Subject: Robot arm for our scanning stations

We own and run 3D scanning stations in machine shops, and we pay for their repairs. Today a worker holds the scanner. We need a six-axis collaborative robot arm to carry it round the part, beside people and without a fence. We plan on 5,000 arms a year.

Reach is 1300 mm and payload 12.5 kg, scanner included. The scanner weighs 2.6 kg, measures about 230 × 140 × 75 mm, and has four M6 threads in its back, 30 × 32 mm apart. Its 0.4 kg power adapter rides along. A mains cord and two camera cables run back to the table. Other stations will carry grippers to ISO 9409-1-50-4-M6, fed with 24 V, 2 A from an eight-pole M8 socket.

With the scanner on, any joint should reach 100°/s, and the three nearest the tool 150°/s. Every joint should turn a full turn each way, unless the arm meets itself. The arm must return to a taught pose within 0.1 mm, and feel a light push on the tool so that people can guide it by hand. When power fails it must hold its load. Safety functions need two channels, to ISO 10218-1.

Our tables have four M8 threads and two 8 mm pins on a 170 mm circle. Our cabinet gives 48 V and at most 615 W through one cable. The air carries dust and coolant spray, so the arm needs IP54. Two people lift it into place: 42 kg at most, with the scanner.

A technician should be able to change a faulty joint on site with hand tools, within an hour. We aim to pay €13,000 an arm, without scanner and cabinet.

The designer's answer:

## What the stretched arm asks

The links are 612.7 and 571.55 mm long, and the wrist adds 119.85 mm: 1304 mm of reach. With the tool face turned outward as well, the lever grows to 1351 mm, and the payload alone asks 12.5 × 9.81 × 1.351 = 166 N m of the shoulder. With the arm's own weight I estimate 290 N m, and 134 N m at the elbow; both are still to be tested. At the wrist the payload's lever is √(119.85² + 116.55²) = 167 mm, so 20.5 N m at the tool face.

## Where the motors go, and what gears them

| Choice | Taken | Rejected, and why |
|---|---|---|
| Drive | Strain wave gear, 101 to 1 | A planetary gear with 1 arcminute of backlash moves the tool 0.38 mm; the brief allows 0.1 mm. Direct drive needs 290 / 4.3 = 67 of the shoulder's 1.29 kg motors |
| Joint sizes | Three | One size throughout puts 3 × 3.6 = 10.7 kg more gear and motor at the wrists, about 126 N m more at the shoulder |
| Brake | Pin in a slipping star wheel; shoulder and elbow need more, as below | A disc brake for 4 N m at 28 mm radius needs 4 / (0.4 × 0.028) = 360 N of spring, held off all day. The pin's spring gives 5 N |
| Tubes | Aluminium | Steel with the same walls adds 3.4 kg and loads the shoulder further |

Every joint is a self-contained module: output flange, gear, motor, brake, encoders, board and lid. That suits repair, as a faulty joint leaves whole.

| | Base, shoulder | Elbow | Wrists |
|---|---|---|---|
| Motor, N m | 4.3 | 1.9 | 0.5 |
| × 101 × 75% efficiency | 326 | 144 | 38 |
| Rated joint torque | 281 | 140 | 37 |
| Peak | 333 | 157 | 54 |
| Joint speed, °/s | 120 | 180 | 180 |
| Motor speed needed / wound for, rpm | 2020 / 2100 | 3030 / 3100 | 3030 / 4000 |

The gear limits the large joints. At the base the 290 N m tips the joint. The gear's crossed roller bearing, with a track of about 112 mm, bears that as a couple of 2.6 kN, still to be checked against its rating.

A 17-bit encoder turns with the motor. A 20-bit absolute one reads the output: one step is 0.008 mm at full reach. Two opposite read heads cancel that ring's side shift.

## Holding the load without power

A spring lifts a pin between the four teeth of a wheel on the motor shaft. The wheel slips on a lining at 4, 2 and 0.7 N m. The shoulder needs 290 / 101 = 2.9 N m, before friction helps. The price is play: a wheel may turn almost 90° before it is caught, 0.9° at the joint. Shoulder, elbow and wrist 1 together can let the tool sink about 35 mm, plus any slip. That could crush a hand, so shoulder and elbow need the disc brake after all, which has no play. Its room under the drive board and its coil's heat have still to be worked out.

## Seams that a technician can open

The six large seams have V-shaped lips under two half rings, drawn together by two M5 screws. Face teeth carry torque. At 5 kN a screw the ring presses the lips together with about 20 kN, so a 151 mm seam opens at 20 × 61 / 2 = 610 N m of bending. At the joint's peak torque of 333 N m the teeth's 30° flanks push the lips apart with about 7 kN, and 13 × 61 / 2 = 400 N m remain.

The same clamp does not fit a 90 mm wrist. It would leave a throat of 26.5 mm radius, while the output screws' heads reach 27.75 mm. The four wrist seams therefore have a rim in a collar, with eight radial M4 screws and a clocking pin.

A stretched rubber band covers each seam. At the six turning seams it runs on an acetal wear ring. Lids close on O-rings.

## Pieces, materials and processes

The price aim and 5,000 arms a year pay for dies. Base and shoulder share one housing, so that die makes 10,000 a year.

| Pieces | Material | Process, and what it asks |
|---|---|---|
| Housings, bearing carriers | A380 | Die-cast with draft; seats turned |
| Foot | A356-T6 | Gravity die-cast; 9 mm end wall under the toothed lip |
| Elbow bend | A356-T6 | Gravity die-cast round a sand core, since no straight core leaves a closed bend |
| Tubes | 6063-T6 | Extruded, sawn; seats and keyways milled |
| Tube flanges | 6061-T6 | Forged, turned, bonded into the tubes |
| Clamps, output flanges | 7075-T6 | Turned |
| Motor shafts | 42CrMo4 | Turned; seal track hardened and ground |
| Star wheels | C45 | Stamped, hardened |
| Brake discs, encoder plates | DX51D | Stamped |
| Lids; wear rings | PC-ABS; acetal | Injection-moulded |
| Seam bands | NBR | Compression-moulded |
| Scanner bracket | 5052-H32 | Blanked from 3 mm sheet, bent |

Gears, frameless motors, bearings, seals, encoders, solenoids and connectors are bought.

## Wires that turn with the joints

The shafts are hollow. Two 48 V wires and a data pair run through each joint and twist; a slip ring would add a wearing part at every joint. One turn over the 99 mm between a wrist's board and output, the shortest run, shortens an outer wire by (2π × 2.65)² / (2 × 99) = 1.4 mm, and 3 mm of slack is left. A tube fixed to the output shields the wires from the motor shaft.

At 615 W the wires carry 12.8 A in 1.5 mm², or 8.5 A/mm². Their temperature and their life in torsion are to be tested. Each joint has its own drive board, with two processors, each with its own brake switch, the two in series.

## Carrying the scanner and its cables

A folded bracket holds the scanner beside the tool axis, with the middle of its back 222 mm away. A finger needs 25 mm where the scanner swings past wrist 2, and about 26 mm are left there by estimate; at 197 mm it would be about 3 mm. One spare millimetre is less than the estimate's error, so the gap has to be worked out over the travel of wrists 2 and 3, and the bracket lengthened if it falls short. The scanner's three cables run outside under straps. Slack lies in a loop on the table, a bight at the elbow, and a coil behind the scanner: ten turns of 25 mm radius, 1580 mm of each cable.

The tool end has a force sensor with four spokes between its rim and hub. One sensor there, and none in the joints, serves the price. It misses a blow from the elbow, so both processors of each joint stop the arm on a jump in motor current. The threshold is to be tested to ISO/TS 15066.

## Building and changing a joint

Each module is built from both ends of its housing and tested alone. The arm then goes together from the foot up, threading the bus lead at each seam. Then the lids close, and scanner and straps go on. To change a large joint, the technician opens lids, unplugs the bus, rolls the bands aside and undoes two screws a seam; a wrist seam has eight. An open seam drops the arm beyond it, so a stand from the service kit bears that first. For the base joint the arm also comes off the table, as that joint's bus lead ends behind the foot plate. Then the arm is zeroed again.

## Check against the brief

| Target | Verdict |
|---|---|
| 1300 mm reach | Met: 1304 mm |
| 12.5 kg | Not yet shown, as the arm's own weight is estimated: a hold at full stretch takes 290 / 101 = 2.9 N m of the shoulder motor's 4.3, and is within the 333 N m peak. The gear's 281 N m limit its average while it turns. Swinging the stretched arm between level and upright averages 290 × ∛(4 / (3π)) = 218 N m, before starts and stops; only work that stays near the level goes over, by about 3%, so the controller must limit it or the gear must grow. The elbow's 134 of 140 N m leave 4%, with the load's centre at the tool face: both torques have to be worked out again from weighed pieces, and for centres farther out |
| 100 and 150°/s with scanner | Met: the joints are rated for 120 and 180°/s. At 100°/s the stretched shoulder needs about 175 × 1.75 / 0.75 = 410 W of the 615 W, plus the motor's own losses |
| Full turn each way | Missed by the shoulder on a table top, where the upper arm meets the table, though the joint itself turns ±360°. Met by the other bare joints; the elbow stops at 160°, where the arm meets itself. With the scanner, tool down, wrist 3 has only about 255 to 270° in all. I ask the buyer whether the table may stop the shoulder, and whether 255° suffice for the scanner |
| 0.1 mm | To be tested |
| Feels a light push | To be tested, also under the full payload's 123 N |
| Holds without power | Missed: the torque suffices, but the tool can sink about 35 mm, plus any slip, until shoulder and elbow have disc brakes |
| ISO 10218-1, two channels | Two processors and two encoders a joint; to be tested |
| Table, gripper face, M8 socket, scanner threads | Met: the foot has four 8.5 mm holes and two 8 mm pin holes on 170 mm, the tool face four M6 threads and a 6 mm pin on 50 mm, and the bracket's holes lie 30 × 32 mm apart. At the socket two pins each way share the 2 A, as one pin of an eight-pole M8 socket bears 1.5 A. A gripper's lead has to join the same pins |
| 48 V, 615 W, one cable | Met: the controller shares the power, so full payload at full stretch rises at 90°/s at best |
| IP54 | To be tested. The scanner's desktop adapter brings mains into the same spray: I ask the buyer how it is protected, and it needs a sealed box if that is less than IP54 |
| 42 kg | To be weighed: 36.7 kg, partly estimated, and perhaps 1 kg for the disc brakes make about 38 kg |
| Joint changed in an hour | To be tested |
| €13,000 | Not costed; bought units, pieces and dies have to be priced before release. Served by the shared housing, die casting, three joint sizes and a single force sensor |

Loose outside cables can snag, so each new path is first run slowly. The mains cord is tied to the table and strapped to the arm, so it could tear before any plug pulls out: it runs from a portable 30 mA residual current device, which comes in the arm's box. Scanner, adapter, bracket and coil take 3.4 kg of the payload and leave 9.1 kg.

The model that follows doesn't have the disc brakes yet, nor the service stand and the residual current device. These, the sums still open and the buyer's answers hold up its release.

design.py (build123d, millimetres) builds the pieces and their assembly, and ends with product, the parts list, where each made piece names the folder of its shop programs. Its other words: bodies: what moves as one, the first standing still; joins: how the copies of a body hold; joints: a tree, each at 0 in the pose drawn; stops: copies that meet at the end of a range; couples: gears, screws, belts and cables; springs: their two ends; cables: drawn only; order: each copy with the way it comes from, and how far; show: about six seconds of the product at work; stands: false if it is held, hung or bolted down; mounted: what a wall, door or bench holds; carries: the load of its use; yearly: how many are made in a year; spec: the ratings, loads, sizes and flows of such a product; drives: what moves each axis; tools: tool points with their payload; unit: two parts of one bought reducer or screw. Part 1 of 4:

FILE: design.py
"""Six-axis collaborative arm, 1300 mm reach and 12.5 kg payload, carrying a 3D scanner."""

import functools
import math
from dataclasses import dataclass

from build123d import *


# Axis distances
SHOULDER_HEIGHT, UPPER_ARM, FOREARM = 180.7, 612.7, 571.55
SHOULDER_OFFSET, ELBOW_OFFSET, WRIST_1_OFFSET, WRIST_2_OFFSET, TOOL_OFFSET = 176, 137, 135.15, 119.85, 116.55

# Pose: base from +x, shoulder from upright, the others from the stretched arm
POSE = {"base": 58, "shoulder": 31, "elbow": 105, "wrist 1": 46, "wrist 2": -90, "wrist 3": -55}
TRAVEL, RATIO, PAYLOAD = 360, 101, 12.5
ELBOW_TRAVEL = 160  # the elbow's module turns as far as the others, but the folded forearm meets the shoulder

# Fasteners
PITCH = {2: 0.4, 3: 0.5, 4: 0.7, 5: 0.8, 6: 1, 8: 1.25}
CLEARANCE = {2: 2.4, 3: 3.4, 4: 4.5, 5: 5.5, 6: 6.6, 8: 8.5}
CAP_HEAD = {2: (3.8, 1.5), 3: (5.5, 2.5), 4: (7, 3), 5: (8.5, 4), 6: (10, 5)}  # ISO 4762: head, key

# Castings
WALL, STOCK, DRAFT, CORE_DRAFT, RIB = 3, 0.5, 1, 0.6, 2.5

# Seams
BAND, BAND_STRETCH, BAND_LIP, BAND_RIDGE = 1.5, 0.5, 0.3, 0.2  # flat ring's wall and undersize, and the squeeze of its lip and ends once fitted
WEAR_COLLAR = 1
WEAR_FLANGE, WEAR_SPIGOT, WEAR_PLAY, WEAR_PEG, WEAR_PEG_ANGLE, MOUTH_RELIEF = 1, 2.5, 0.3, 1.5, 180, 0.5
FLANK, LIP_FACE, LIP_CREST, LIP_RISE, LIP_GAP = 30, 6, 2.5, 2.5, 0.2  # V lips under a clamp
LIP_FILLET, NECK_GAIN, END_WALL = 1, 5, 9  # radius at a neck's roots; what a gravity casting's neck is thicker by, and the wall that it stands on
TEETH, TOOTH_HEIGHT, TOOTH_TIP, KEY_TIP = 16, 1.6, 3, 7  # face teeth, one wider as a key
KEY_RELIEF = 1.2  # the key's hollow is wider by this, so that only the equal teeth bear
CLAMP_WIDTH, CLAMP_GAP, CLAMP_SEAT, CLAMP_INSET, CLAMP_POCKET, CLAMP_THREAD = 11.2, 2.5, 10, 8, 9, 11
COLLAR_LENGTH, COLLAR_WALL, COLLAR_SHOULDER, COLLAR_SCREW, COLLAR_SINK = 9.5, 4, 1.4, 4.8, 8  # screwed wrist seams
LEAST_COLLAR_BORE = 38.5  # behind a narrower one the port's wall is too thick to cast
COLLAR_ANGLES = [22.5 + 45 * k for k in range(8)]
INDEX_AT, INDEX_DEPTH, NOTCH_WIDTH, NOTCH_DEPTH = 6, 6, 3.2, 5.5  # pin and notch that clock a wrist seam

# Inside a joint. Heights count from the top of the bearing carrier, angles from the side port.
GEAR_ANGLES = [15 + 30 * k for k in range(12)]
OUTPUT_ANGLES, DOWEL_ANGLE = [22.5 * k for k in range(16)], 90 + 22.5 / 2
DOWEL_SLOT, DOWEL_SLOT_DEPTH = (4, 3.1), 5  # radial, so that the dowel only clocks the output flange and the pilot centres it
BEARING_WIDTH, BEARING_SECTION, SEAL_WIDTH, PILOT = 7, 6, 4, 2  # 68 series
SEAT_PLAY, BEARING_GRIP, CAM_GRIP, HUB_GRIP = 0.05, 0.009, 0.02, 0.04  # play and interference on the radius
PILOT_PLAY, CARRIER_SEAT = 0.01, 3  # gear, carrier and output flange are centred H7/h6; length of the carrier's seat
CAM_STEP, SEAL_LEAD, SEAL_LEAD_ANGLE = 0.5, 1.5, 20  # the wave generator's seat stands above the seal's track
CARRIER, CARRIER_LIP, PLATE, BOARD, PILLAR, SPACER, STUD = 5, 1.5, 2, 1.6, 18, 10, 5
PILLAR_ANGLES = (30, 150, 270)
STUD_ROOM = 1  # a wrist's pillars and lid posts stand over the stator's sleeve, which is turned down clear of their studs
BRAKE_ANGLE, BRIDGE_ANGLE, MOTOR_READER_ANGLE, OUTPUT_READER_ANGLE = 90, 208, 243, 337
OUTPUT_READER_ANGLES = (OUTPUT_READER_ANGLE, OUTPUT_READER_ANGLE - 180)  # the mean of two opposite heads is free of the ring's side shift
PIN_BOSS, PIN_STEM, PIN_HEAD, PIN_HEAD_HEIGHT, PIN_BORE, PIN_STROKE, PIN_PLAY = 6, 6, 12, 2, 10, 2.5, 0.025
PIN_BUSH, PIN_BUSH_LEAD, PIN_BOSS_R, PIN_FILLET, PIN_VENT = 10, 0.6, 7.5, 0.5, 1.6  # the bush is DIN 179
SPRING_OUTER, SPRING_WIRE, SPRING_FITTED, SPRING_FREE = 3, 0.4, 7, 11
WHEEL_AT, WHEEL, WHEEL_TEETH, WHEEL_TOOTH, LINING, LINING_WIDTH, SHIM, WAVE_PRELOAD = 8.5, 1.2, 4, 10, 2, 4, 1, 0.15
BRAKE_DISC, BRAKE_DISC_PLAY, SHAFT_FLAT, SHAFT_FLAT_ANGLES = 1.5, 0.08, 0.8, (90, 270)  # the disc under the lining, keyed on two flats of the motor shaft
READER, READER_WIDTH, READER_GAP, READER_SCREWS = 2.5, 13, 0.5, [(4.5, -4), (4.5, 4)]
RING_HUB, SET_SCREW, SET_SCREW_AT, SET_SCREW_ANGLES = 8.5, 3, 6.7, (0, 270)  # the output encoder ring's hub
RING_SEAT, RING_SHOULDER, RING_FLAT, RING_FLAT_LENGTH, CABLE_TUBE_WALL = 1.5, 0.5, 0.3, 3.5, 2  # its seat on the cable tube
SOLENOID_D, SOLENOID_HEIGHT, SOLENOID_NOSE, SOLENOID_THREAD, PLUNGER_R, PLUNGER_ROD_R = 16, 20, 7, (8, 0.75), 4, 1.25
SINK_LENGTH, SINK_SHIFT, SINK_WALL, SINK_FOOT, SINK_REACH, SINK_TOP = 28, -4, 4, 7, 13, 3  # heat sink under the large joints' transistors
SINK_SCREWS, GAP_PAD, GAP_PAD_ROOM = [(x, SINK_WALL + SINK_FOOT / 2) for x in (-9, 9)], 1, 0.8
PLUG_GRIP, PLUG_TRAVEL, PLUG_WAY = 2, 7, 12
SOLENOID_LEAD_AT, SOLENOID_NOTCH, SOLENOID_NOTCH_REACH, BRAKE_SOCKET = 18.5, 4, 12.5, (-19, -5.5)  # from the solenoid's foot and axis

# The bus lead: two wires of 1.5 mm2, fine-stranded, in FEP for 200 deg C, and a screened pair as thick. It is wrapped and tied wherever it is held.
BUS_WIRE, BUS_PITCH, BUS_BEND = 2.6, 2.65, 8
WRAP_WALL, WRAP_LENGTH = 1.5, 5
BUS_HEIGHT = WRAP_WALL + BUS_WIRE / 2
TIE_STRAP, TIE_WIDTH, TIE_HEAD, TIE_LEAN, TIE_BRIDGE, TIE_SLOT = 1, 2.5, (4.7, 5, 3.6), 20, 8, (3.5, 2)
GUIDE_WALL, GUIDE_PLAY, GUIDE_DEPTH, GUIDE_BELL, GUIDE_BARB, GUIDE_SLIT, GUIDE_FIT = 1, 0.4, 6, 3.5, 0.3, 2, 0.05
ANCHOR, ANCHOR_WIDTH, ANCHOR_NOTCH, ANCHOR_LIP, ANCHOR_SCREW_R, ANCHOR_THREAD = 2, 13, 9.2, 1, 14, 4
GROMMET_BRIM, ANCHOR_FOOT, SHUT_OFF_DRAFT = 1, 5, 3

# Lids
LID_WALL, LID_LEAN, LID_TAPER, LID_FLOOR, BEAD, BEAD_HEIGHT = 2.5, 4.5, 7, 1.8, 1.6, 4
LID_RELIEF, LID_PANEL, LID_RIB = 0.4, (14, 14, 38), (0, 4, 48)  # on a wrist lid's tall side: middle, width, top
WELL, WELL_BOSS, WELL_SPREAD = 6.6, 10, 20  # a lid screw's well from outside and inside, and its flare
LID_SKIRT, LID_PLAY, TONGUE, CORD, CORD_ROOM = 1.35, 0.2, 1.2, 1.5, 1.15  # the skirt over the barrel, and the O-ring's groove
TONGUE_TOP = LID_SKIRT + CORD_ROOM
TALL_POST, LONG_POST, REAR_POST, MIDDLE_POST, SHORT_POST = 55, 50, 45, 40, 35

# Foot
FOOT_R, FOOT_SKIRT, FOOT_CONE = 95, 15, 74
FOOT_BORE, FOOT_CORD, FOOT_GROOVE_R, FOOT_GROOVE, FOOT_GROOVE_DEPTH = 68, 2, 70.5, 2.7, 1.5  # the plate's O-ring
FOOT_BOLT_R, FOOT_BOLT_ANGLES, FOOT_PIN_ANGLES = 85, (45, 135, 225, 315), (90, 270)
POCKET_FLOOR, POCKET_NOSE, POCKET_SPREAD, BOLT_SEAT, BOLT_POCKET = 20, 8, 55, 13, 14
FOOT_RECESS_R, FOOT_RECESS, FOOT_PLATE, FOOT_SCREW_R, FOOT_PIN, FOOT_PIN_DEPTH = 79, 5.2, 3, 75, 8, 9
FOOT_SCREW_ANGLES, FILTER, FILTER_AT, FILTER_EARS = COLLAR_ANGLES, (32, 30, 19), -22, 20
FILTER_POLES, SHEATH_END, FOOT_LOOP = 5, -62, 20
TERMINAL, TERMINAL_AT, TERMINAL_PITCH, TERMINAL_TOWER = (20, 28, 7), (FILTER_AT, 42), 10, (6, 15)  # the data pair's terminal strip
GLAND_HEIGHT, GLAND_FACE, GLAND_LENGTH, GLAND_THREAD, GLAND_FLATS = 14, 90, 44, (16, 1.5), 19
BASE_CABLE_D, FLAG, FLAG_FILM = 8.8, (33, 33), 0.3
GLAND_SPOT = 30  # open to the sole; it takes a socket of 27 outside
GLAND_TAPPED, GLAND_DRILLED, GLAND_WAY = 11, 13.5, 10  # the cable's narrower way leaves a wall over the O-ring's groove

# Tubes
UPPER_TUBE_R, FOREARM_TUBE_R = 55, 43
UPPER_TUBE_WALL, FOREARM_TUBE_WALL, SPIGOT, SPIGOT_WALL, BOND = 3, 2.5, 28, 3.5, 0.12
TUBE_SEAT, KEY_PIN, KEY_AT, KEY_HEIGHT = 0.4, (3, 6), 4, 0.9  # what is milled from the bore at each end, and the pin that clocks a spigot
KEYWAY, KEYWAY_DEPTH, KEYWAY_LENGTH, KEYWAY_CORNER = 3.05, 1.2, 6, 0.75
SHOULDER_FLARE, ELBOW_FLARE, FOREARM_FLARE, TUBE_END = 44, 22, 40, 13  # from the seam's shoulder to the tube
BEND_LEG = 62
BEND_WALL, BEND_FILLET, BEND_EDGE, BEND_EDGE_ANGLE = 4, 4, 0.4, 30
FOREARM_NOSE = 0.3  # clear of the floor of wrist 1's collar

# Tool end. The face is ISO 9409-1-50-4-M6.
TOOL_SPIGOT_R, TOOL_SPIGOT, TOOL_BOLT_R, TOOL_RECESS_R, TOOL_RECESS, TOOL_PIN = 31.5, 6.5, 25, 15.75, 6.2, 6
TOOL_ANGLES, TOOL_COUNTERSINK, TOOL_SOCKET_AT, TOOL_SOCKET_FACE, TOOL_SOCKET_SPOT = (45, 135, 225, 315), 7.4, -78, 44, 14
TOOL_SOCKET_THREAD, TOOL_SOCKET_DEPTH, TOOL_BOARD_HOLE = (10, 0.75), 6.5, 10  # wide enough for the leads' plugs
SENSOR_AT, SENSOR, SENSOR_R, SENSOR_RIM_R, SENSOR_HUB_R, SPOKE = -98, 7, 38.3, 31, 19, 8
SENSOR_BOLT_R, SENSOR_HUB_BOLT_R, SENSOR_BORE_R, SENSOR_CORNER, TOOL_SPACER = 35, 12.5, 6, 3.5, 6
SENSOR_ANGLES, SENSOR_PIN_ANGLES, TOOL_SPACER_ANGLES = COLLAR_ANGLES, (0, 180), (0, 135, 225)
SENSOR_PIN_DEPTH, TOOL_CORD, TOOL_CORD_ROOM = 5, 1.5, 1.2

# Scanner and its dress pack
SCANNER, SCANNER_TOP = (57, 228, 137), -5
SCANNER_REACH, SCANNER_YAW = 222, 20  # from the tool's axis to the middle of its back, which swings past wrist 2 and its lid with room for a finger
COOLER, COOLER_FINS, ADAPTER, ADAPTER_AT, ADAPTER_FEET, MAINS_PLUG = (18, 174, 97), 26, (50, 126, 32), (-26, 3), 3, 44
FAN, FAN_HUB, FAN_PITCH, GRILLE = 70, 30, 78, 2
FAN_BLADES, FAN_BLADE, FAN_BLADE_ANGLE = 7, (12, 1), 30
VENT, VENT_PITCH, VENTS, VENTS_AT = (7.5, 3), (9.5, 5.4), (4, 21), -33
CASE_SCREW, CASE_SCREW_INSET, CASE_SCREW_PITCH = 4.5, 5.5, 58
SCANNER_PLUG, SCANNER_PLUG_NOSE, SCANNER_SOCKETS = (7, 13, 26), (4.5, 11, 8), [(-40, -17), (-40, -37)]
SCANNER_PLUG_GRIP, LENS, LENS_PITCH = 0.04, 32, 76
BRACKET, BRACKET_BEND, BRACKET_WEB, BRACKET_NOSE, BRACKET_DEPTH, BRACKET_CORNER = 3, 4, 58, 32, 18, 5
BRACKET_LEG, BRACKET_LEG_WIDTH, BRACKET_RELIEF, BRACKET_WINDOW = 62, 52, 8, 28
BRACKET_HOLES, BRACKET_WINDOWS = [(y, z) for y in (-15, 15) for z in (18, 50)], [(x, 0) for x in (-70, -110, -150)]
LOCK_WASHER, LOCK_WASHER_BORE, LOCK_WASHER_D = 1.8, 6.5, 10.8  # DIN 25201, under the bracket's short screws
STRAP_WIDTH, STRAP, DRESS_CABLE, DRESS_PITCH = 24, 1.5, 5, 5.6
UPPER_STRAPS, FOREARM_STRAPS = (168, 490), (132, 408)
DRESS_GRIP, DRESS_BEND = 0.4, 25  # how far straps and clamps squeeze the cables, and the radius of their coil and of its tails
TABLE_LOOP, TABLE_LOOP_AT, TABLE_LOOP_BEND, TABLE_LOOP_ANGLE = 650, 240, 32, 110  # the slack for base and shoulder, behind the foot
WRIST_COIL_TURNS, WRIST_COIL_AT, WRIST_COIL_TAILS = 10, (49, 72, -83.5), -126  # the slack for the wrists, behind the scanner
WRIST_COIL = WRIST_COIL_TURNS * 3 * DRESS_PITCH
CABLE_CLAMP, CABLE_CLAMP_AT, CABLE_CLAMP_SCREWS, CABLE_CLAMP_THREAD = (10, 32, 7), -96, 23, 8


def tan(degrees):
    return math.tan(math.radians(degrees))


def polar(r, degrees, z=0):
    return (r * math.cos(math.radians(degrees)), r * math.sin(math.radians(degrees)), z)


@dataclass(frozen=True)
class Wave:
    """A wave spring washer with its force at its working height, and how many lie nested."""

    inner: float
    outer: float
    strip: float
    height: float
    newtons: float
    count: int = 1

    @property
    def stack(self):
        return self.height + (self.count - 1) * self.strip


@dataclass(frozen=True)
class Connector:
    """A socket and its plug. Those of one board differ in size or in the place of their key rib, so that no lead fits another's socket."""

    name: str
    length: float
    width: float
    height: float
    key: float
    poles: str
    grams: float
    heavy: int = 0  # power pins


POWER = Connector("Power", 11, 16, 8, 3, "2 power and 2 data poles, 30 A", 2, 2)
MOTOR = Connector("Motor", 11, 16, 8, -3, "3 poles, 30 A", 2, 3)
WRIST = Connector("Wrist", 8, 8.5, 5.6, 2, "2 power and 2 data poles, 15 A", 1, 2)  # its plug passes a wrist's cable tube and grommet
WRIST_MOTOR = Connector("Wrist motor", 8, 11, 5, -2, "3 poles, 10 A", 1, 3)
MOTOR_ENCODER = Connector("Motor encoder", 6, 8, 4, 2, "4 poles, 1 A, code A", 0.3)
OUTPUT_ENCODER = Connector("Output encoder", 6, 8, 4, -2, "4 poles, 1 A, code B", 0.3)
BRAKE = Connector("Brake", 6, 8, 4, 0, "2 poles, 1 A, code C", 0.3)
TOOL_LEAD = Connector("Tool board", 6, 8, 4, 1, "8 poles, 3 A, code D", 0.3)
GAUGE = Connector("Gauge", 6, 8, 4, -1, "8 poles, 3 A, code E", 0.3)


@dataclass(frozen=True)
class Guide:
    """The sleeve that leads the bus from a drive board into the cable tube."""

    name: str
    seat_r: float  # the board's middle hole, which the plug passes
    tube_bore_r: float  # of the narrowest tube that it goes into
    tie_r: float  # the tie beside it, clear of the encoder ring's hub and with room to draw the plug

    @property
    def brim_r(self):
        return self.seat_r + 1.5


LARGE_GUIDE, WRIST_GUIDE = Guide("Large lead guide", 9, 7.5, 15.5), Guide("Wrist lead guide", 7, 5.5, 12)


@dataclass(eq=False)
class Size:
    """One size of joint. Its origin is where the side port (+x) meets the axis; the lid is at +z, the output at -z."""

    number: int
    r: float  # barrel
    end: float  # from the origin to the output seam
    seam: float
    rim: float  # lid seat's height on the axis
    slope: float
    crown: float
    lid_edge: float
    post_r: float
    posts: dict  # the lid posts' angles, by their length
    gear: str  # catalogue size and series of the strain wave gear
    gear_r: float
    gear_height: float
    race_height: float
    spline_r: float
    pitch_r: float
    cam_height: float
    bolt_r: float
    output_r: float
    screw: int
    gear_screw: int
    output_screw: int
    z_output: float  # the gear's output face
    flange: float
    web: float
    shaft_r: float
    bore_r: float
    tube_r: float  # the cable tube under the output encoder's ring
    circlip: tuple  # DIN 471: thickness, groove radius
    preload: Wave  # of the shaft's bearings
    clutch: Wave
    stator_r: float
    stack: float
    overhang: float
    gap_r: float
    rotor_r: float
    slots: int
    poles: int
    ring_r: float
    pillar_r: float
    window: float
    wire: float  # of the motor's phases
    bus: Connector
    phases: Connector
    guide: Guide
    motor: tuple  # N m, rpm
    torque: tuple  # N m: the lesser of the motor's steady torque at 75% efficiency and the gear's largest average; the drive's limit, within the gear's repeated peak
    speed: float
    grams: dict
    carrier_angles: tuple = PILLAR_ANGLES  # the carrier's screws, the motor's leads and the output encoder's socket lie between the lid posts
    lead_angle: float = BRIDGE_ANGLE
    output_socket_angle: float = OUTPUT_READER_ANGLE

    def __post_init__(self):
        self.clamped = self.number > 2
        self.inner_r, self.board_r, self.run_r = self.r - WALL, self.r - 9, self.r - 6
        self.mouth_r, self.z_mouth = self.gear_r + MOUTH_RELIEF, WEAR_COLLAR - self.end
        self.peg_r, self.pin_r = (self.mouth_r + self.r) / 2, self.ring_r + PIN_HEAD / 2 + 3
        self.z_top = self.rim + self.r * tan(self.slope) + TONGUE_TOP + 1.5
        self.connectors = {"bore": self.bus, "port": self.bus, "motor": self.phases, "motor encoder": MOTOR_ENCODER, "output encoder": OUTPUT_ENCODER, "brake": BRAKE}
        self.crest_r = self.r - 13
        self.neck_r = self.crest_r - LIP_RISE
        self.throat_r = self.neck_r - WALL
        self.stout_r = self.throat_r - NECK_GAIN
        self.bearing_r, self.track_r, self.hub_r = self.shaft_r + BEARING_SECTION, self.shaft_r + 2.5, self.shaft_r + 1
        self.cam_r, self.carrier_r = self.track_r + CAM_STEP, self.inner_r - MOUTH_RELIEF
        self.tube_body_r = self.tube_r + RING_SHOULDER
        self.tube_bore_r = self.tube_body_r - CABLE_TUBE_WALL
        self.coil_r, self.post_angles = (self.stator_r + self.gap_r) / 2, sum(self.posts.values(), ())
        self.z_gear = self.z_output + self.gear_height
        self.z_race = self.z_gear - self.race_height
        self.z_pilot = self.z_output + PILOT
        self.z_front = self.z_pilot + self.preload.height
        self.z_cam = self.z_front + BEARING_WIDTH + 3
        self.z_web, self.z_tips = self.z_gear + self.web, self.z_race + self.gear_screw
        self.z_stack = self.z_web + 1 + self.overhang
        self.z_hub = self.z_stack - 3.5
        self.z_coils = self.z_stack + self.stack + self.overhang
        self.z_carrier = self.z_coils + 1.5
        self.z_deck = self.z_carrier + CARRIER
        self.z_rear = self.z_deck - CARRIER_LIP - BEARING_WIDTH
        self.z_pin = self.z_deck + PIN_BOSS
        self.z_wheel = self.z_deck + WHEEL_AT
        self.z_disc = self.z_wheel - LINING - BRAKE_DISC
        self.z_flats, self.flat_r = self.z_disc - 0.5, self.shaft_r - SHAFT_FLAT
        self.z_clip = self.z_wheel + WHEEL + self.clutch.stack + SHIM
        self.z_plate = self.z_deck + PILLAR + PLATE
        self.z_under = self.z_output - self.flange
        self.z_tube, self.z_anchor = self.z_under + 1, self.z_under - GROMMET_BRIM
        self.z_tube_end = self.z_plate + RING_HUB
        self.z_board = self.z_plate + SPACER


SIZE_4 = Size(
    number=4, r=75.5, end=81.5, seam=13, rim=53, slope=19.5, crown=89, lid_edge=12,
    post_r=63, posts={TALL_POST: (30, 330), LONG_POST: (90, 270), REAR_POST: (150, 210)},
    gear="32 high torque", gear_r=71, gear_height=48, race_height=28, spline_r=56, pitch_r=40.6, cam_height=14,
    bolt_r=66, output_r=47, screw=5, gear_screw=40, output_screw=16, z_output=-72, flange=8, web=5,
    shaft_r=15, bore_r=12, tube_r=11, circlip=(1.5, 14.3), preload=Wave(35, 41.6, 0.5, 2, 75), clutch=Wave(30.3, 42, 0.5, 1.5, 95, 3),
    stator_r=57.5, stack=25, overhang=6.5, gap_r=43.5, rotor_r=36, slots=24, poles=28,
    ring_r=30, pillar_r=52, window=20, wire=2.6, bus=POWER, phases=MOTOR, guide=LARGE_GUIDE,
    motor=(4.3, 2100), torque=(281, 333), speed=120,
    grams=dict(race=1130, spline=1380, flexspline=180, cam=410, stator=549, coils=370, rotor=367, bearing=26, ring=50),
    carrier_angles=(60, 180, 300), lead_angle=194, output_socket_angle=342,
)
SIZE_3 = Size(
    number=3, r=58.5, end=65, seam=13, rim=39.5, slope=22, crown=70, lid_edge=10,
    post_r=47, posts={MIDDLE_POST: (58, 302), SHORT_POST: (180,)},
    gear="25 high torque", gear_r=55, gear_height=41, race_height=24, spline_r=43, pitch_r=31.8, cam_height=11,
    bolt_r=50.5, output_r=35, screw=4, gear_screw=30, output_screw=12, z_output=-63, flange=6, web=6,
    shaft_r=12.5, bore_r=10, tube_r=9, circlip=(1.2, 11.95), preload=Wave(30.8, 36.6, 0.4, 1.8, 60), clutch=Wave(25.3, 35, 0.4, 1.2, 60, 3),
    stator_r=42.5, stack=18, overhang=5.5, gap_r=31.5, rotor_r=25.5, slots=18, poles=20,
    ring_r=24, pillar_r=41, window=18, wire=2.2, bus=POWER, phases=MOTOR, guide=LARGE_GUIDE,
    motor=(1.9, 3100), torque=(140, 157), speed=180,
    grams=dict(race=560, spline=700, flexspline=110, cam=195, stator=228, coils=160, rotor=151, bearing=22, ring=33),
)
SIZE_2 = Size(
    number=2, r=45, end=54.5, seam=10.85, rim=32, slope=23, crown=59, lid_edge=8,
    post_r=34, posts={MIDDLE_POST: (58, 302), SHORT_POST: (180,)},
    gear="17", gear_r=40, gear_height=33, race_height=20, spline_r=31, pitch_r=21.6, cam_height=8,
    bolt_r=37, output_r=25, screw=3, gear_screw=25, output_screw=10, z_output=-53, flange=4.5, web=5,
    shaft_r=10, bore_r=8, tube_r=7, circlip=(1.2, 9.5), preload=Wave(26.4, 31.6, 0.4, 1.6, 50), clutch=Wave(20.3, 28, 0.3, 0.9, 40, 2),
    stator_r=30, stack=10, overhang=4.5, gap_r=21.5, rotor_r=16.5, slots=18, poles=20,
    ring_r=19, pillar_r=31, window=14, wire=1.6, bus=WRIST, phases=WRIST_MOTOR, guide=WRIST_GUIDE,
    motor=(0.5, 4000), torque=(37, 54), speed=180,
    grams=dict(race=240, spline=290, flexspline=55, cam=55, stator=68, coils=55, rotor=48, bearing=19, ring=21),
)
SIZES = (SIZE_4, SIZE_3, SIZE_2)
LID_POSTS = {TALL_POST: "Tall lid post", LONG_POST: "Long lid post", REAR_POST: "Rear lid post", MIDDLE_POST: "Middle lid post", SHORT_POST: "Short lid post"}


@dataclass(frozen=True)
class Housing:
    """A housing: its size, the length and end radius of its side port, and the shoulder that boring leaves in a collar."""

    size: Size
    port: float
    port_r: float
    shoulder: float = COLLAR_SHOULDER

    @property
    def seam(self):
        return Pos(self.port, 0, 0) * Rot(0, 90, 0)


LARGE_HOUSING = Housing(SIZE_4, SHOULDER_OFFSET - SIZE_4.end - SIZE_4.seam, SIZE_4.r)
ELBOW_HOUSING = Housing(SIZE_3, 70, SIZE_3.r)
WRIST_1_HOUSING = Housing(SIZE_2, 62, 43.5, shoulder=0.3)  # the forearm stops on the collar's end instead
WRIST_2_HOUSING = Housing(SIZE_2, WRIST_1_OFFSET - SIZE_2.end - SIZE_2.seam, SIZE_2.r)
WRIST_3_HOUSING = Housing(SIZE_2, WRIST_2_OFFSET - SIZE_2.end - SIZE_2.seam, SIZE_2.r)

FOOT_HEIGHT = SHOULDER_HEIGHT - SIZE_4.end - SIZE_4.seam
BEND_R = ELBOW_OFFSET - SIZE_3.end - SIZE_3.seam
BEND_SEAMS = (Pos(0, 0, BEND_R), Pos(BEND_LEG, 0, 0) * Rot(0, 90, 0))
UPPER_TUBE = UPPER_ARM - LARGE_HOUSING.port - ELBOW_HOUSING.port - SHOULDER_FLARE - ELBOW_FLARE
FOREARM_TUBE = FOREARM - BEND_LEG - WRIST_1_HOUSING.port - FOREARM_FLARE - TUBE_END
TOOL_SEAM = -SIZE_2.end - SIZE_2.seam
TOOL_FRONT = TOOL_SPIGOT - TOOL_OFFSET
CLAMP_MIDDLE = LIP_FACE + LIP_GAP / 2
LIP_ROOT = LIP_CREST + LIP_RISE * tan(FLANK)
BOTTOM = (Align.CENTER, Align.CENTER, Align.MIN)
TOP = (Align.CENTER, Align.CENTER, Align.MAX)
FLIP = Rot(180, 0, 0)


# Sketches and features that several pieces share


def profile(*points, plane=Plane.XZ):
    """A closed outline through (r, z) points. A third number rounds that corner or, if negative, chamfers it."""
    with BuildSketch() as outline:
        Polygon(*[p[:2] for p in points], align=None)
        for r, z, size in (p for p in points if len(p) == 3):
            corner = outline.vertices().sort_by_distance((r, z, 0))[0]
            if size > 0:
                fillet(corner, size)
            else:
                chamfer(corner, -size)
    return plane * outline.face()


def band(r0, r1, z0, z1, edge=0):
    """The section of a plain ring."""
    return profile(*[(r, z, -edge) if edge else (r, z) for r, z in ((r0, z0), (r1, z0), (r1, z1), (r0, z1))])


def v_pocket(nose, spread, reach):
    """A V-shaped pocket with a round nose about the origin, open toward +x."""
    apex = -nose / math.sin(math.radians(spread))
    return profile((apex, 0, nose), (reach, (apex - reach) * tan(spread)), (reach, (reach - apex) * tan(spread)), plane=Plane.XY)


def around(r, angles, z=0):
    """Places on a circle, each with its x pointing outward."""
    return [Rot(0, 0, a) * Pos(r, 0, z) for a in angles]


def radial(r, angles, z):
    """Places on a circle, each with its z pointing outward."""
    return [place * Rot(0, 90, 0) for place in around(r, angles, z)]


def drilled(d, depth):
    """A hole along -z, with the drill's point beyond its depth."""
    return Solid.revolve(profile((0, 0), (0, -depth - d / 2 / tan(59)), (d / 2, -depth), (d / 2, 0)), 360, Axis.Z)


def tapped(d, depth):
    """A blind thread along -z, drilled two pitches deeper."""
    return drilled(d - PITCH[d], depth + 2 * PITCH[d]) + Solid.make_cylinder(d / 2, depth, Plane.XY.offset(-depth))


def tooth_tips(hollows=False):
    """Angle and tip width of each face tooth, or of its hollow."""
    return [(360 * k / TEETH, TOOTH_TIP if k else KEY_TIP + KEY_RELIEF * hollows) for k in range(TEETH)]


@functools.cache
def face_teeth(s, hollows=False):
    """The teeth on a clamp seam's first lip, or the hollows for them in the second."""
    height, past = TOOTH_HEIGHT + LIP_GAP * hollows, 1 * hollows
    with BuildPart() as teeth:
        for angle, tip in tooth_tips(hollows):
            root = tip / 2 + TOOTH_HEIGHT / tan(FLANK)
            top = root - height / tan(FLANK)
            tooth = profile((-root, 0), (root, 0), (top, height), (-top, height), plane=Plane.YZ)
            extrude(Rot(0, 0, angle) * Pos(s.throat_r - 2, 0, LIP_FACE) * tooth, 11, dir=polar(1, angle))
        revolve(band(s.throat_r - past, s.crest_r + past, 0, 2 * LIP_FACE), mode=Mode.INTERSECT)
    return teeth.part


def toothed_lip(s, z=0):
    """Outline points of the lip that carries teeth, from its shoulder at z round to its bore."""
    face = z + LIP_FACE
    return [(s.neck_r, z, LIP_FILLET), (s.neck_r, face - LIP_ROOT, LIP_FILLET), (s.crest_r, face - LIP_CREST), (s.crest_r, face), (s.throat_r, face)]


def stout_throat(s, z=0):
    """Outline points on down that lip's bore, where it stands on an end wall: the neck thickens under the heads of the output screws."""
    step = z + LIP_FACE - 1.5
    return [(s.throat_r, step), (s.stout_r, step - NECK_GAIN * tan(FLANK)), (s.stout_r, z - END_WALL)]


def hollow_lip(s, z=0):
    """Outline points of the lip that meets it, from the bore round to the neck."""
    face = z + LIP_FACE + LIP_GAP
    return [(s.throat_r, face), (s.crest_r, face), (s.crest_r, face + LIP_CREST), (s.neck_r, face + LIP_ROOT, LIP_FILLET)]


def collar_bore(r):
    return max(r - BAND - COLLAR_WALL, LEAST_COLLAR_BORE)


def collar(r, z=0):
    """Outline points of a wrist seam's collar, from its shoulder at z round to the seat inside."""
    return [(r - BAND, z), (r - BAND, z + COLLAR_LENGTH, -0.3), (collar_bore(r), z + COLLAR_LENGTH, -0.5), (collar_bore(r), z)]


def collar_holes(r):
    """Countersunk screw holes and the index notch of a collar."""
    hole, wall = CLEARANCE[4] / 2, COLLAR_WALL
    cone = profile((0, 0.3), (0, -wall - 1), (hole, -wall - 1), (hole, hole - COLLAR_SINK / 2), (COLLAR_SINK / 2 + 0.3, 0.3))
    with BuildPart() as holes:
        with Locations(radial(r - BAND, COLLAR_ANGLES, COLLAR_SCREW)):
            add(Solid.revolve(cone, 360, Axis.Z))
        with Locations((collar_bore(r) + wall / 2, 0, COLLAR_LENGTH)):
            Box(wall + 2, NOTCH_WIDTH, 2 * NOTCH_DEPTH)
    return holes.part


def rim_holes(r, wall):
    """Threads and the index pin's hole in the rim that goes into a collar."""
    with BuildPart() as holes:
        with Locations(radial(collar_bore(r), COLLAR_ANGLES, COLLAR_SCREW)):
            Cylinder(2, wall + 1, align=TOP)
        with Locations(radial(collar_bore(r), [0], INDEX_AT)):
            Cylinder(1.5, wall + 1, align=TOP)
    return holes.part


# Housings and lids


def lid_seat(s, lift=0):
    """The plane of a lid's lower edge."""
    return Plane(Pos(0, 0, s.rim) * Rot(0, -s.slope, 0)).offset(lift)


def tongue_radii(s, beyond=0):
    """The half axes of the tongue on a housing's rim, round which the O-ring is stretched."""
    r = s.inner_r + TONGUE
    return r / math.cos(math.radians(s.slope)) + beyond, r + beyond


def cord_plane(s):
    """The O-ring's middle plane, with its origin on the joint's axis."""
    lift = LID_SKIRT + CORD_ROOM / 2
    return Plane(lid_seat(s, lift).location * Pos(lift * tan(s.slope), 0))


def neck(h):
    """The side port's skin, blended from its round end to the saddle line where it runs out into the barrel."""
    r, step = h.size.r, math.radians(20)

    def guides(angle):
        """Mouth, waist, crease and saddle of the blend, and its root inside the barrel."""
        c, s = math.cos(angle), math.sin(angle)
        y, z = (r - 0.2) * c, (r - 0.2) * s
        x = math.sqrt(r**2 - y**2 + (0.14 * r * c**8) ** 2)
        run_out = math.tanh(4 * s) * (0.2 * r * c**2 + 3 * s**2)
        mouth = Vector(h.port + STOCK, (h.port_r - 0.2) * c, (h.port_r - 0.2) * s)
        saddle = Vector(x, math.copysign(math.sqrt(max(r**2 - x**2, 0)), c), 0) * (1 - 0.2 / r) + Vector(0, 0, z + run_out)
        return mouth, Vector(0.75 * x + 0.25 * h.port, y, z), Vector(x, y, z), saddle, Vector(0, y / 2, z / 2)

    def handles(angle, sense):
        return [p + (b - a) * (sense * step / 0.12) for a, p, b in zip(guides(angle - 0.02), guides(angle), guides(angle + 0.02))]

    nets = [[guides(a), handles(a, 1), handles(a + step, -1), guides(a + step)] for a in (k * step for k in range(18))]
    faces = [Face.make_bezier_surface([row[span] for row in net]) for net in nets for span in (slice(4), slice(3, 5))]
    ends = [Face(Wire([Edge.make_bezier(*[row[k] for row in net]) for net in nets])) for k in (0, 4)]
    return Solid(Shell(faces + ends)).fix()


def gear_core(s):
    """The gear's room as cast."""
    mouth, floor, bore = s.z_mouth - STOCK, s.z_gear - STOCK, s.track_r + 1.5 - STOCK
    wide, narrow = s.gear_r - STOCK, s.gear_r - STOCK - (floor - mouth) * tan(DRAFT)
    with BuildPart() as core:
        revolve(profile((0, mouth), (wide, mouth), (narrow, floor, 1), (bore, floor), (bore - 0.4, s.z_web), (0, s.z_web)))
    return core.part


def motor_core(s):
    """The room under the lid as cast: stator sleeve, the channel round it, and bosses for the screws of carrier and gear."""
    top, ledge, slope = s.z_top, s.z_carrier + STOCK, tan(DRAFT)
    wall, sleeve, bore = s.inner_r - STOCK, s.stator_r + WALL, s.stator_r - STOCK
    with BuildPart() as core:
        revolve(profile(
            (0, s.z_web), (s.stator_r - 1.8, s.z_web, 0.8), (s.stator_r - 1.5, s.z_stack), (bore, ledge), (sleeve, ledge),
            (sleeve + (ledge - s.z_web) * slope, s.z_web, 0.8), (wall - (top - s.z_web) * slope, s.z_web, 0.8), (wall, top), (0, top),
        ))
        with BuildSketch(Plane.XY.offset(s.z_web - 1)):
            with Locations(around((s.stator_r + s.r) / 2, s.carrier_angles)):
                Rectangle(s.r - s.stator_r - 1, 6 + 2 * (ledge - s.z_web + 1) * slope)
        extrude(amount=ledge - s.z_web + 1, taper=DRAFT, mode=Mode.SUBTRACT)
        if s.z_tips > s.z_web:
            with BuildSketch(Plane.XY.offset(s.z_web - 1)):
                with Locations(around(s.bolt_r, GEAR_ANGLES)):
                    Rectangle(s.r - s.stator_r - 2, 2 * s.screw)
            extrude(amount=s.z_tips - s.z_web + 1, taper=3, mode=Mode.SUBTRACT)
    return core.part


def port_core(h):
    """The side port's pockets between its ribs, and the cable window through the barrel, along the port's axis."""
    s, slope = h.size, tan(DRAFT)
    deep, rise, top = h.port - 0.25 * s.r, 0.42 * s.r, port_stub(h)[2]
    bore = port_stub(h)[0]
    with BuildPart() as core:
        revolve(profile((0, -deep), (bore - (top + deep) * tan(CORE_DRAFT), -deep), (bore, top), (0, top)))
        if s.clamped:
            inner, outer, lean = s.crest_r + 0.5, s.r - 3.7, (deep + STOCK) * tan(CORE_DRAFT)
            revolve(profile((inner + lean, -deep), (outer - lean, -deep), (outer, STOCK), (inner, STOCK)))
        for angle in (50, 90, 130):
            rib = profile((-RIB / 2, -1), (-RIB / 2 - deep * slope, -deep - 1), (RIB / 2 + deep * slope, -deep - 1), (RIB / 2, -1), plane=Plane.YZ)
            extrude(Rot(0, 0, angle) * rib, s.r, both=True, mode=Mode.SUBTRACT)
        with BuildSketch(Plane((-rise / 2, 0, -deep - 1))):
            SlotCenterToCenter(rise, s.window + 2 * RIB + 2 * deep * slope)
        extrude(amount=deep, taper=DRAFT, mode=Mode.SUBTRACT)
        with Locations(Pos(0, 0, -h.port) * Rot(0, 90, 0)):
            Cylinder(s.r - 1, 3 * s.r, mode=Mode.SUBTRACT)
        with BuildSketch(Plane((-rise / 2, 0, 0), x_dir=(1, 0, 0), z_dir=(0, 0, -1))):
            SlotCenterToCenter(rise, s.window)
        extrude(amount=h.port - s.r + 7.5, taper=3)
    return core.part.moved(h.seam)


def port_stub(h):
    """Bore, outside radius and height of the ring that is cast on a port, for its lip or collar."""
    if h.size.clamped:
        return h.size.throat_r - 0.1, h.size.crest_r + 0.3, LIP_FACE + TOOTH_HEIGHT + STOCK
    return collar_bore(h.port_r) - h.shoulder, h.port_r - BAND + STOCK, COLLAR_LENGTH + STOCK


@functools.cache
def housing_skin(h):
    """The solid outside of a housing, with stock on its three ends."""
    s, (_, outside, top) = h.size, port_stub(h)
    with BuildPart() as skin:
        with Locations(Pos(0, 0, s.z_mouth - STOCK) * Rot(0, 0, 180)):
            Cylinder(s.r, s.end + 1.5 * s.r, align=BOTTOM)
        add(neck(h))
        split(bisect_by=lid_seat(s, TONGUE_TOP + STOCK), keep=Keep.BOTTOM)
        with Locations(h.seam * Pos(0, 0, STOCK)):
            Cone(outside + 0.12, outside, top - STOCK, align=BOTTOM)
    return skin.part


def gear_bore(s):
    """What the lathe takes from the output end: the seats of wear ring, gear (H7) and seal."""
    return [
        (s.r + 1, s.z_mouth - 1), (s.r + 1, s.z_mouth), (s.mouth_r, s.z_mouth, -0.3), (s.mouth_r, s.z_gear - 13), (s.gear_r, s.z_gear - 12), (s.gear_r, s.z_gear),
        (s.bearing_r, s.z_gear, -0.5), (s.bearing_r, s.z_gear + SEAL_WIDTH), (s.track_r + 1.5, s.z_gear + SEAL_WIDTH), (s.track_r + 1.5, s.z_web + 1),
    ]


def motor_bore(s):
    """What the lathe takes from the lid end, running true to the gear's seat: the seats H7 of carrier and stator."""
    seat, sleeve_r = s.z_carrier + CARRIER_SEAT, s.stator_r + WALL + STOCK
    sleeve_top = s.z_carrier if s.clamped else s.z_carrier - STUD_ROOM
    relief = [] if s.clamped else [(sleeve_r, s.z_carrier), (sleeve_r, sleeve_top)]
    return [
        (s.inner_r, s.z_top), (s.inner_r, seat + 1), (s.carrier_r, seat), (s.carrier_r, s.z_carrier), *relief,
        (s.stator_r + 0.03, sleeve_top, -0.5), (s.stator_r + 0.03, s.z_stack), (s.stator_r - 3, s.z_stack),
    ]


def peg_hole(s):
    return Pos(polar(s.peg_r, WEAR_PEG_ANGLE, s.z_mouth)) * FLIP


def make_housing(h):
    s, (_, _, top) = h.size, port_stub(h)
    with BuildPart() as housing:
        add(housing_skin(h))
        split(bisect_by=lid_seat(s, TONGUE_TOP), keep=Keep.BOTTOM)
        with BuildSketch(cord_plane(s).offset(-CORD_ROOM / 2)):
            Ellipse(*tongue_radii(s, WALL))
            Ellipse(*tongue_radii(s), mode=Mode.SUBTRACT)
        extrude(amount=CORD, mode=Mode.SUBTRACT)
        for core in (gear_core(s), motor_core(s), port_core(h)):
            add(core, mode=Mode.SUBTRACT)
        for bore in (gear_bore(s), motor_bore(s)):
            revolve(profile((0, bore[0][1]), *bore, (0, bore[-1][1])), mode=Mode.SUBTRACT)
        end = toothed_lip(s) if s.clamped else collar(h.port_r)
        revolve(h.seam * profile((s.r + 1, 0), *end, (0, end[-1][1]), (0, top + 1), (s.r + 1, top + 1)), Axis.X, mode=Mode.SUBTRACT)
        with Locations(h.seam):
            if s.clamped:
                add(face_teeth(s))
            else:
                add(collar_holes(h.port_r), mode=Mode.SUBTRACT)
        with Locations(around(s.bolt_r, GEAR_ANGLES, s.z_gear)):
            Cylinder(s.screw / 2, s.z_tips - s.z_gear + 1, align=BOTTOM, mode=Mode.SUBTRACT)
        with Locations(around(s.bolt_r, s.carrier_angles, s.z_carrier)):
            add(tapped(3, 8), mode=Mode.SUBTRACT)
        with Locations(peg_hole(s)):
            add(drilled(WEAR_PEG, WEAR_SPIGOT + 0.5), mode=Mode.SUBTRACT)
    return housing.part


def dome(s, inset):
    """A lid's leaning dome, or the room inside it."""
    high, low, sag = s.crown - s.rim - inset, -0.65 * s.r, 0.04 * s.r
    shoulder = (s.r - inset - (high - sag) * tan(LID_TAPER), high - sag)
    with BuildPart() as body:
        with BuildSketch(Plane.XZ) as half:
            with BuildLine():
                Polyline((0, high), (0, low), (s.r - inset - low * tan(LID_TAPER), low), shoulder)
                TangentArc((0, high), shoulder, tangent=(1, 0))
            make_face()
            fillet(half.vertices().sort_by_distance(shoulder)[0], s.lid_edge - inset)
        revolve()
    return body.part.moved(Pos(1, 0, s.rim) * Rot(0, -LID_LEAN, 0))


def lid_posts(s):
    """The top of each post that a lid is screwed to."""
    return [place for length, angles in s.posts.items() for place in around(s.post_r, angles, s.z_deck + length)]


def screw_well(width):
    """A drafted well round a lid screw, flaring toward the lid's edge."""
    with BuildPart() as well:
        extrude(v_pocket(width / 2, WELL_SPREAD, 20), 14, taper=-3)
    return well.part

def lid_relief(s):
    """The raised panel and the slim rib on a wrist lid's tall side."""
    with BuildPart() as relief:
        with BuildSketch(Plane.YZ):
            for middle, width, top in (LID_PANEL, LID_RIB):
                with Locations((middle, top / 2)):
                    Trapezoid(width + 2 * top * tan(DRAFT), top, 90 - DRAFT)
        extrude(amount=-2 * s.r)
        add(dome(s, -LID_RELIEF), mode=Mode.INTERSECT)
    return relief.part


def lid_outside(s):
    with BuildPart() as outside:
        with Locations((0, 0, s.rim)):
            Cone(s.r + BEAD + 40 * tan(0.7), s.r + BEAD - 40 * tan(0.7), 80)
        split(bisect_by=lid_seat(s, BEAD_HEIGHT), keep=Keep.BOTTOM)
        fillet(outside.faces().sort_by(Axis.Z)[-1].edges(), 1.1)
        add(dome(s, 0))
        if s is SIZE_2:
            add(lid_relief(s))
        split(bisect_by=lid_seat(s), keep=Keep.TOP)
        with Locations([post * Pos(0, 0, LID_FLOOR) for post in lid_posts(s)]):
            add(screw_well(WELL), mode=Mode.SUBTRACT)
    return outside.part


def lid_inside(s):
    with BuildPart() as inside:
        Cylinder(s.r + LID_PLAY, 2 * s.r, align=BOTTOM)  # the skirt centres the lid and closes the groove; the rebate's floor stops on the tongue
        split(bisect_by=lid_seat(s, TONGUE_TOP), keep=Keep.BOTTOM)
        add(dome(s, LID_WALL))
        with Locations(lid_posts(s)):
            add(screw_well(WELL_BOSS), mode=Mode.SUBTRACT)
            Cylinder(CLEARANCE[3] / 2, LID_FLOOR, align=BOTTOM)
    return inside.part


def make_lid(s):
    with BuildPart() as lid:
        add(lid_outside(s))
        add(lid_inside(s), mode=Mode.SUBTRACT)
    return lid.part


def make_lid_seal(s):
    long, short = tongue_radii(s, CORD / 2)
    with BuildPart() as seal:
        with BuildLine() as path:
            EllipticalCenterArc((0, 0), long, short, start_angle=0, arc_size=180)
        with BuildSketch(Plane.XZ):
            with Locations((long, 0)):
                Circle(CORD / 2)
        sweep(path=path.line)
        mirror(about=Plane.XZ)
    return seal.part


# Foot, tubes, bend and seams


def foot_room():
    """Outline points of the cast room in the foot, from its end wall downward."""
    return [(FOOT_BORE - 1.5, FOOT_HEIGHT - END_WALL, 5), (FOOT_BORE, FOOT_RECESS)]


GLAND_PLACE = radial(GLAND_FACE, [180], GLAND_HEIGHT)[0]
FILTER_SCREWS = [Pos(FILTER_AT, side * FILTER_EARS) for side in (-1, 1)]
TERMINAL_SCREWS = [Pos(TERMINAL_AT) * Pos(0, side * TERMINAL_PITCH / 2) for side in (-1, 1)]


def make_foot():
    """A356, solution treated and aged to T6."""
    s, (thread, pitch) = SIZE_4, GLAND_THREAD
    with BuildPart() as foot:
        revolve(profile(
            (FOOT_RECESS_R, FOOT_RECESS), (FOOT_RECESS_R, 0, -0.5), (FOOT_R, 0, -0.5), (FOOT_R, FOOT_SKIRT, 10), (s.r, FOOT_CONE, 10),
            (s.r, FOOT_HEIGHT, -0.5), *toothed_lip(s, FOOT_HEIGHT), *stout_throat(s, FOOT_HEIGHT), *foot_room(),
        ))
        revolve(band(FOOT_GROOVE_R - FOOT_GROOVE / 2, FOOT_GROOVE_R + FOOT_GROOVE / 2, 0, FOOT_RECESS + FOOT_GROOVE_DEPTH), mode=Mode.SUBTRACT)
        with Locations((0, 0, FOOT_HEIGHT)):
            add(face_teeth(s))
        for place in around(FOOT_BOLT_R, FOOT_BOLT_ANGLES, POCKET_FLOOR):
            extrude(place * v_pocket(POCKET_NOSE, POCKET_SPREAD, 12), FOOT_CONE - POCKET_FLOOR, dir=(0, 0, 1), mode=Mode.SUBTRACT)
            with Locations(place):
                CounterBoreHole(CLEARANCE[8] / 2, BOLT_POCKET / 2, POCKET_FLOOR - BOLT_SEAT)
        with Locations([place * FLIP for place in around(FOOT_BOLT_R, FOOT_PIN_ANGLES)]):
            add(drilled(FOOT_PIN, FOOT_PIN_DEPTH), mode=Mode.SUBTRACT)
        with Locations([place * FLIP for place in around(FOOT_SCREW_R, FOOT_SCREW_ANGLES, FOOT_RECESS)]):
            add(tapped(3, 7), mode=Mode.SUBTRACT)
        with Locations(GLAND_PLACE):
            Cylinder(GLAND_SPOT / 2, 10, align=BOTTOM, mode=Mode.SUBTRACT)
            Box(GLAND_SPOT, GLAND_SPOT, 10, align=(Align.MIN, Align.CENTER, Align.MIN), mode=Mode.SUBTRACT)
            Cylinder(thread / 2, GLAND_TAPPED, align=TOP, mode=Mode.SUBTRACT)
            add(drilled(thread - pitch, GLAND_DRILLED), mode=Mode.SUBTRACT)
            Cylinder(GLAND_WAY / 2, GLAND_FACE, align=TOP, mode=Mode.SUBTRACT)
    return foot.part


def make_foot_plate():
    """Its own screws lie outside the O-ring. The threads inside it are closed with sealant."""
    with BuildPart() as plate:
        with BuildSketch():
            Circle(FOOT_RECESS_R - 0.5)
            with Locations(around(FOOT_SCREW_R, FOOT_SCREW_ANGLES)):
                Circle(CLEARANCE[3] / 2, mode=Mode.SUBTRACT)
            with Locations(FILTER_SCREWS + TERMINAL_SCREWS):
                Circle(1.5, mode=Mode.SUBTRACT)
        extrude(amount=FOOT_PLATE)
    return plate.part


def make_tube(r, wall, length):
    """Each end has a milled seat for a spigot, and a keyway that sets the link's two axes parallel."""
    seat = r - wall + TUBE_SEAT
    with BuildPart() as tube:
        revolve(profile(
            (r, 0), (r, length), (seat, length, -0.4), (seat, length - SPIGOT - 1), (r - wall, length - SPIGOT - 1),
            (r - wall, SPIGOT + 1), (seat, SPIGOT + 1), (seat, 0, -0.4),
        ))
        with BuildSketch(Plane.XY, Plane.XY.offset(length - KEYWAY_LENGTH)):
            with Locations((seat, 0)):
                RectangleRounded(2 * KEYWAY_DEPTH, KEYWAY, KEYWAY_CORNER)
        extrude(amount=KEYWAY_LENGTH, mode=Mode.SUBTRACT)
    return tube.part


def spigot(r, wall, z):
    """Outline points of the spigot that is bonded into a tube which begins at z."""
    seat = r - wall + TUBE_SEAT - BOND
    return [(r, z), (seat, z), (seat, z + SPIGOT, -1), (r - wall - SPIGOT_WALL, z + SPIGOT, -0.5)]


def key_pin(r, wall, z, angle=0):
    """The outer end of the pin in that spigot, with its z pointing inward."""
    return radial(r - wall + TUBE_SEAT + KEY_HEIGHT, [angle], z + KEY_AT)[0] * FLIP


FOREARM_END_KEY = key_pin(FOREARM_TUBE_R, FOREARM_TUBE_WALL, TUBE_END, 180)


def make_tube_flange(s, tube_r, wall, length):
    """A flared tube end with the hollow lip of a clamp seam."""
    bore, land = tube_r - wall - SPIGOT_WALL, min(4.5, (length - s.seam) / 4)
    flare = [(s.r, s.seam + land, 1.5), (tube_r, s.seam + land + s.r - tube_r, 2 * land)]
    step = s.seam + 5
    with BuildPart() as flange:
        revolve(profile(
            *hollow_lip(s), (s.neck_r, s.seam, LIP_FILLET), (s.r, s.seam, -0.3), *flare, *spigot(tube_r, wall, length),
            (bore, step + abs(bore - s.throat_r) / 2), (s.throat_r, step),
        ))
        add(face_teeth(s, True), mode=Mode.SUBTRACT)
        with Locations(key_pin(tube_r, wall, length)):
            Cylinder(KEY_PIN[0] / 2, KEY_PIN[1] + 1, align=BOTTOM, mode=Mode.SUBTRACT)
    return flange.part


def make_forearm_end():
    r = WRIST_1_HOUSING.port_r
    rim, bore, seam = collar_bore(r) - 0.03, collar_bore(r) - 7, SIZE_2.seam
    with BuildPart() as end:
        revolve(profile(
            (bore, FOREARM_NOSE, -0.5), (rim, FOREARM_NOSE, -0.5), (rim, COLLAR_LENGTH), (r - BAND, COLLAR_LENGTH), (r - BAND, seam), (FOREARM_TUBE_R, seam),
            *spigot(FOREARM_TUBE_R, FOREARM_TUBE_WALL, TUBE_END), (FOREARM_TUBE_R - FOREARM_TUBE_WALL - SPIGOT_WALL, TUBE_END + 2), (bore, TUBE_END - 4),
        ))
        add(rim_holes(r, rim - bore), mode=Mode.SUBTRACT)
        with Locations(FOREARM_END_KEY):
            Cylinder(KEY_PIN[0] / 2, KEY_PIN[1] + 1, align=BOTTOM, mode=Mode.SUBTRACT)
    return end.part


def bend_body(inset):
    """The quarter torus of the elbow bend with its short straight leg, or the room inside it."""
    with BuildPart() as body:
        with BuildSketch(Plane.XY.offset(BEND_R)):
            Circle(SIZE_3.r - inset)
        revolve(axis=Axis((BEND_R, 0, BEND_R), (0, -1, 0)), revolution_arc=90)
        extrude(body.faces().sort_by(Axis.X)[-1], BEND_LEG - BEND_R)
        if inset:
            split(bisect_by=Plane.XY.offset(BEND_R - END_WALL), keep=Keep.BOTTOM)
            split(bisect_by=Plane.YZ.offset(BEND_LEG - END_WALL), keep=Keep.BOTTOM)
            fillet([edge for face in body.faces().filter_by(GeomType.PLANE) for edge in face.edges()], BEND_FILLET)
    return body.part


def make_elbow_bend():
    """A356, solution treated and aged to T6."""
    s = SIZE_3
    lip = profile((s.crest_r, -END_WALL), (s.crest_r, 0), *toothed_lip(s), *stout_throat(s))
    edge = profile((s.r - 2 * BEND_EDGE, BEND_EDGE * tan(BEND_EDGE_ANGLE)), (s.r + BEND_EDGE / 2, 1), (s.r + BEND_EDGE / 2, -1.5 * BEND_EDGE * tan(BEND_EDGE_ANGLE)))
    with BuildPart() as bend:
        add(bend_body(0))
        add(bend_body(BEND_WALL), mode=Mode.SUBTRACT)
        with Locations(*BEND_SEAMS):
            Cylinder(s.stout_r, END_WALL + 1, align=TOP, mode=Mode.SUBTRACT)
            add(Solid.revolve(edge, 360, Axis.Z), mode=Mode.SUBTRACT)
            add(Solid.revolve(lip, 360, Axis.Z))
            add(face_teeth(s))
    return bend.part


def clamp_screws(s):
    """The seats of a clamp's two tangential screws."""
    return [Pos(side * (s.r - CLAMP_INSET), CLAMP_SEAT, 0) * Rot(-90, 0, 0) for side in (-1, 1)]


def make_clamp(s, threaded):
    """Half of a V clamp. Its ends have pockets for the screws' heads, or the threads for them."""
    half, inner, root = CLAMP_WIDTH / 2, s.neck_r + 0.5, s.crest_r + 0.5
    wide, narrow = (LIP_GAP / 2 + LIP_CREST + (s.crest_r - r) * tan(FLANK) for r in (inner, root))
    with BuildPart() as clamp:
        revolve(profile(
            (inner, -half), (s.r - BAND, -half, -0.3), (s.r - BAND, half, -0.3), (inner, half),
            (inner, wide), (root, narrow), (root, -narrow), (inner, -wide),
        ), revolution_arc=180)
        split(bisect_by=Plane.XZ.offset(-CLAMP_GAP / 2), keep=Keep.BOTTOM)
        if threaded:
            with Locations([seat * Pos(0, 0, CLAMP_GAP / 2 - CLAMP_SEAT) * FLIP for seat in clamp_screws(s)]):
                add(tapped(5, CLAMP_THREAD), mode=Mode.SUBTRACT)
        else:
            with Locations(clamp_screws(s)):
                Cylinder(CLEARANCE[5] / 2, s.r, mode=Mode.SUBTRACT)
            with BuildSketch(Plane.XZ.offset(-CLAMP_SEAT)):
                with Locations((-s.r, 0), (s.r, 0)):
                    SlotCenterToCenter(2 * CLAMP_INSET, CLAMP_POCKET)
            extrude(amount=-s.r, mode=Mode.SUBTRACT)
    return clamp.part


def flat_ring_bore(r, seam):
    """Outline points of a flat ring's inside, as moulded."""
    bore = r - BAND - BAND_STRETCH
    return [(bore - BAND_LIP, seam - BAND_RIDGE), (bore - BAND_LIP, seam - WEAR_FLANGE), (bore, seam - WEAR_FLANGE - BAND_LIP), (bore, BAND_RIDGE)]


def make_flat_ring(r, seam):
    """Drawn as moulded, with its whole section undersize. Stretched over a seam it lies flush, its lip presses on the wear ring,
    and the ridges at its ends press on both shoulders."""
    outside = r - BAND_STRETCH
    ridge = outside - 0.6 * BAND
    with BuildPart() as ring:
        revolve(profile((ridge, -BAND_RIDGE), (outside, BAND_RIDGE), (outside, seam - BAND_RIDGE), (ridge, seam + BAND_RIDGE), *flat_ring_bore(r, seam)))
    return ring.part


def make_wear_ring(s):
    """Its spigot centres it in the housing, and one snug peg keeps it from turning or dropping out. The flat ring presses its collar onto the housing's face."""
    seat, bore, rim, edge = s.mouth_r - WEAR_PLAY, s.gear_r - (1.6 if s.clamped else 1), s.r - BAND, s.r - 0.1
    with BuildPart() as ring:
        revolve(profile(
            (bore, -WEAR_FLANGE), (rim, -WEAR_FLANGE), (rim, 0), (edge, 0), (edge, WEAR_COLLAR),
            (seat, WEAR_COLLAR), (seat, WEAR_COLLAR + WEAR_SPIGOT, -0.3), (bore, WEAR_COLLAR + WEAR_SPIGOT),
        ))
        with Locations(polar(s.peg_r, WEAR_PEG_ANGLE, WEAR_COLLAR)):
            Cylinder(WEAR_PEG / 2, WEAR_SPIGOT, align=BOTTOM)
        chamfer(ring.edges().filter_by(GeomType.CIRCLE).group_by(SortBy.RADIUS)[0].group_by(Axis.Z)[-1], 0.3)
    return ring.part


# Made pieces inside a joint, in the joint's coordinates


def anchor_screws(z=0):
    return [Pos(0, side * ANCHOR_SCREW_R, z) * FLIP for side in (-1, 1)]


def make_output_flange(s):
    seam, under, pilot, seat = -s.end - s.seam, s.z_under, s.bearing_r - PILOT_PLAY, s.tube_body_r + 0.02
    rim, recess = collar_bore(s.r) - 0.03, s.output_r + 6
    if s.clamped:
        edge = [(s.throat_r, under, 1), *hollow_lip(s, seam), (s.neck_r, s.z_output, -0.5)]
    else:
        edge = [(recess, under), (recess, seam, -0.5), (rim - 0.1, seam, -0.3), (rim - 0.1, seam + 3.2), (rim, seam + 3.6), (rim, seam + 9), (rim - 3, s.z_output)]
    with BuildPart() as flange:
        revolve(profile(
            *edge, (pilot, s.z_output), (pilot, s.z_pilot, -0.3),
            (seat, s.z_pilot, -0.5), (seat, s.z_tube), (s.tube_bore_r, s.z_tube), (s.tube_bore_r, under, -0.5),
        ))
        with Locations(anchor_screws(under)):
            add(tapped(2, ANCHOR_THREAD), mode=Mode.SUBTRACT)
        with Locations(around(s.output_r, OUTPUT_ANGLES, s.z_output)):
            Hole(CLEARANCE[s.screw] / 2)
        with Locations(polar(s.output_r, DOWEL_ANGLE, s.z_output)):
            Hole(1.5)
        with Locations((0, 0, seam)):
            add(face_teeth(s, True) if s.clamped else rim_holes(s.r, rim - recess), mode=Mode.SUBTRACT)
    return flange.part
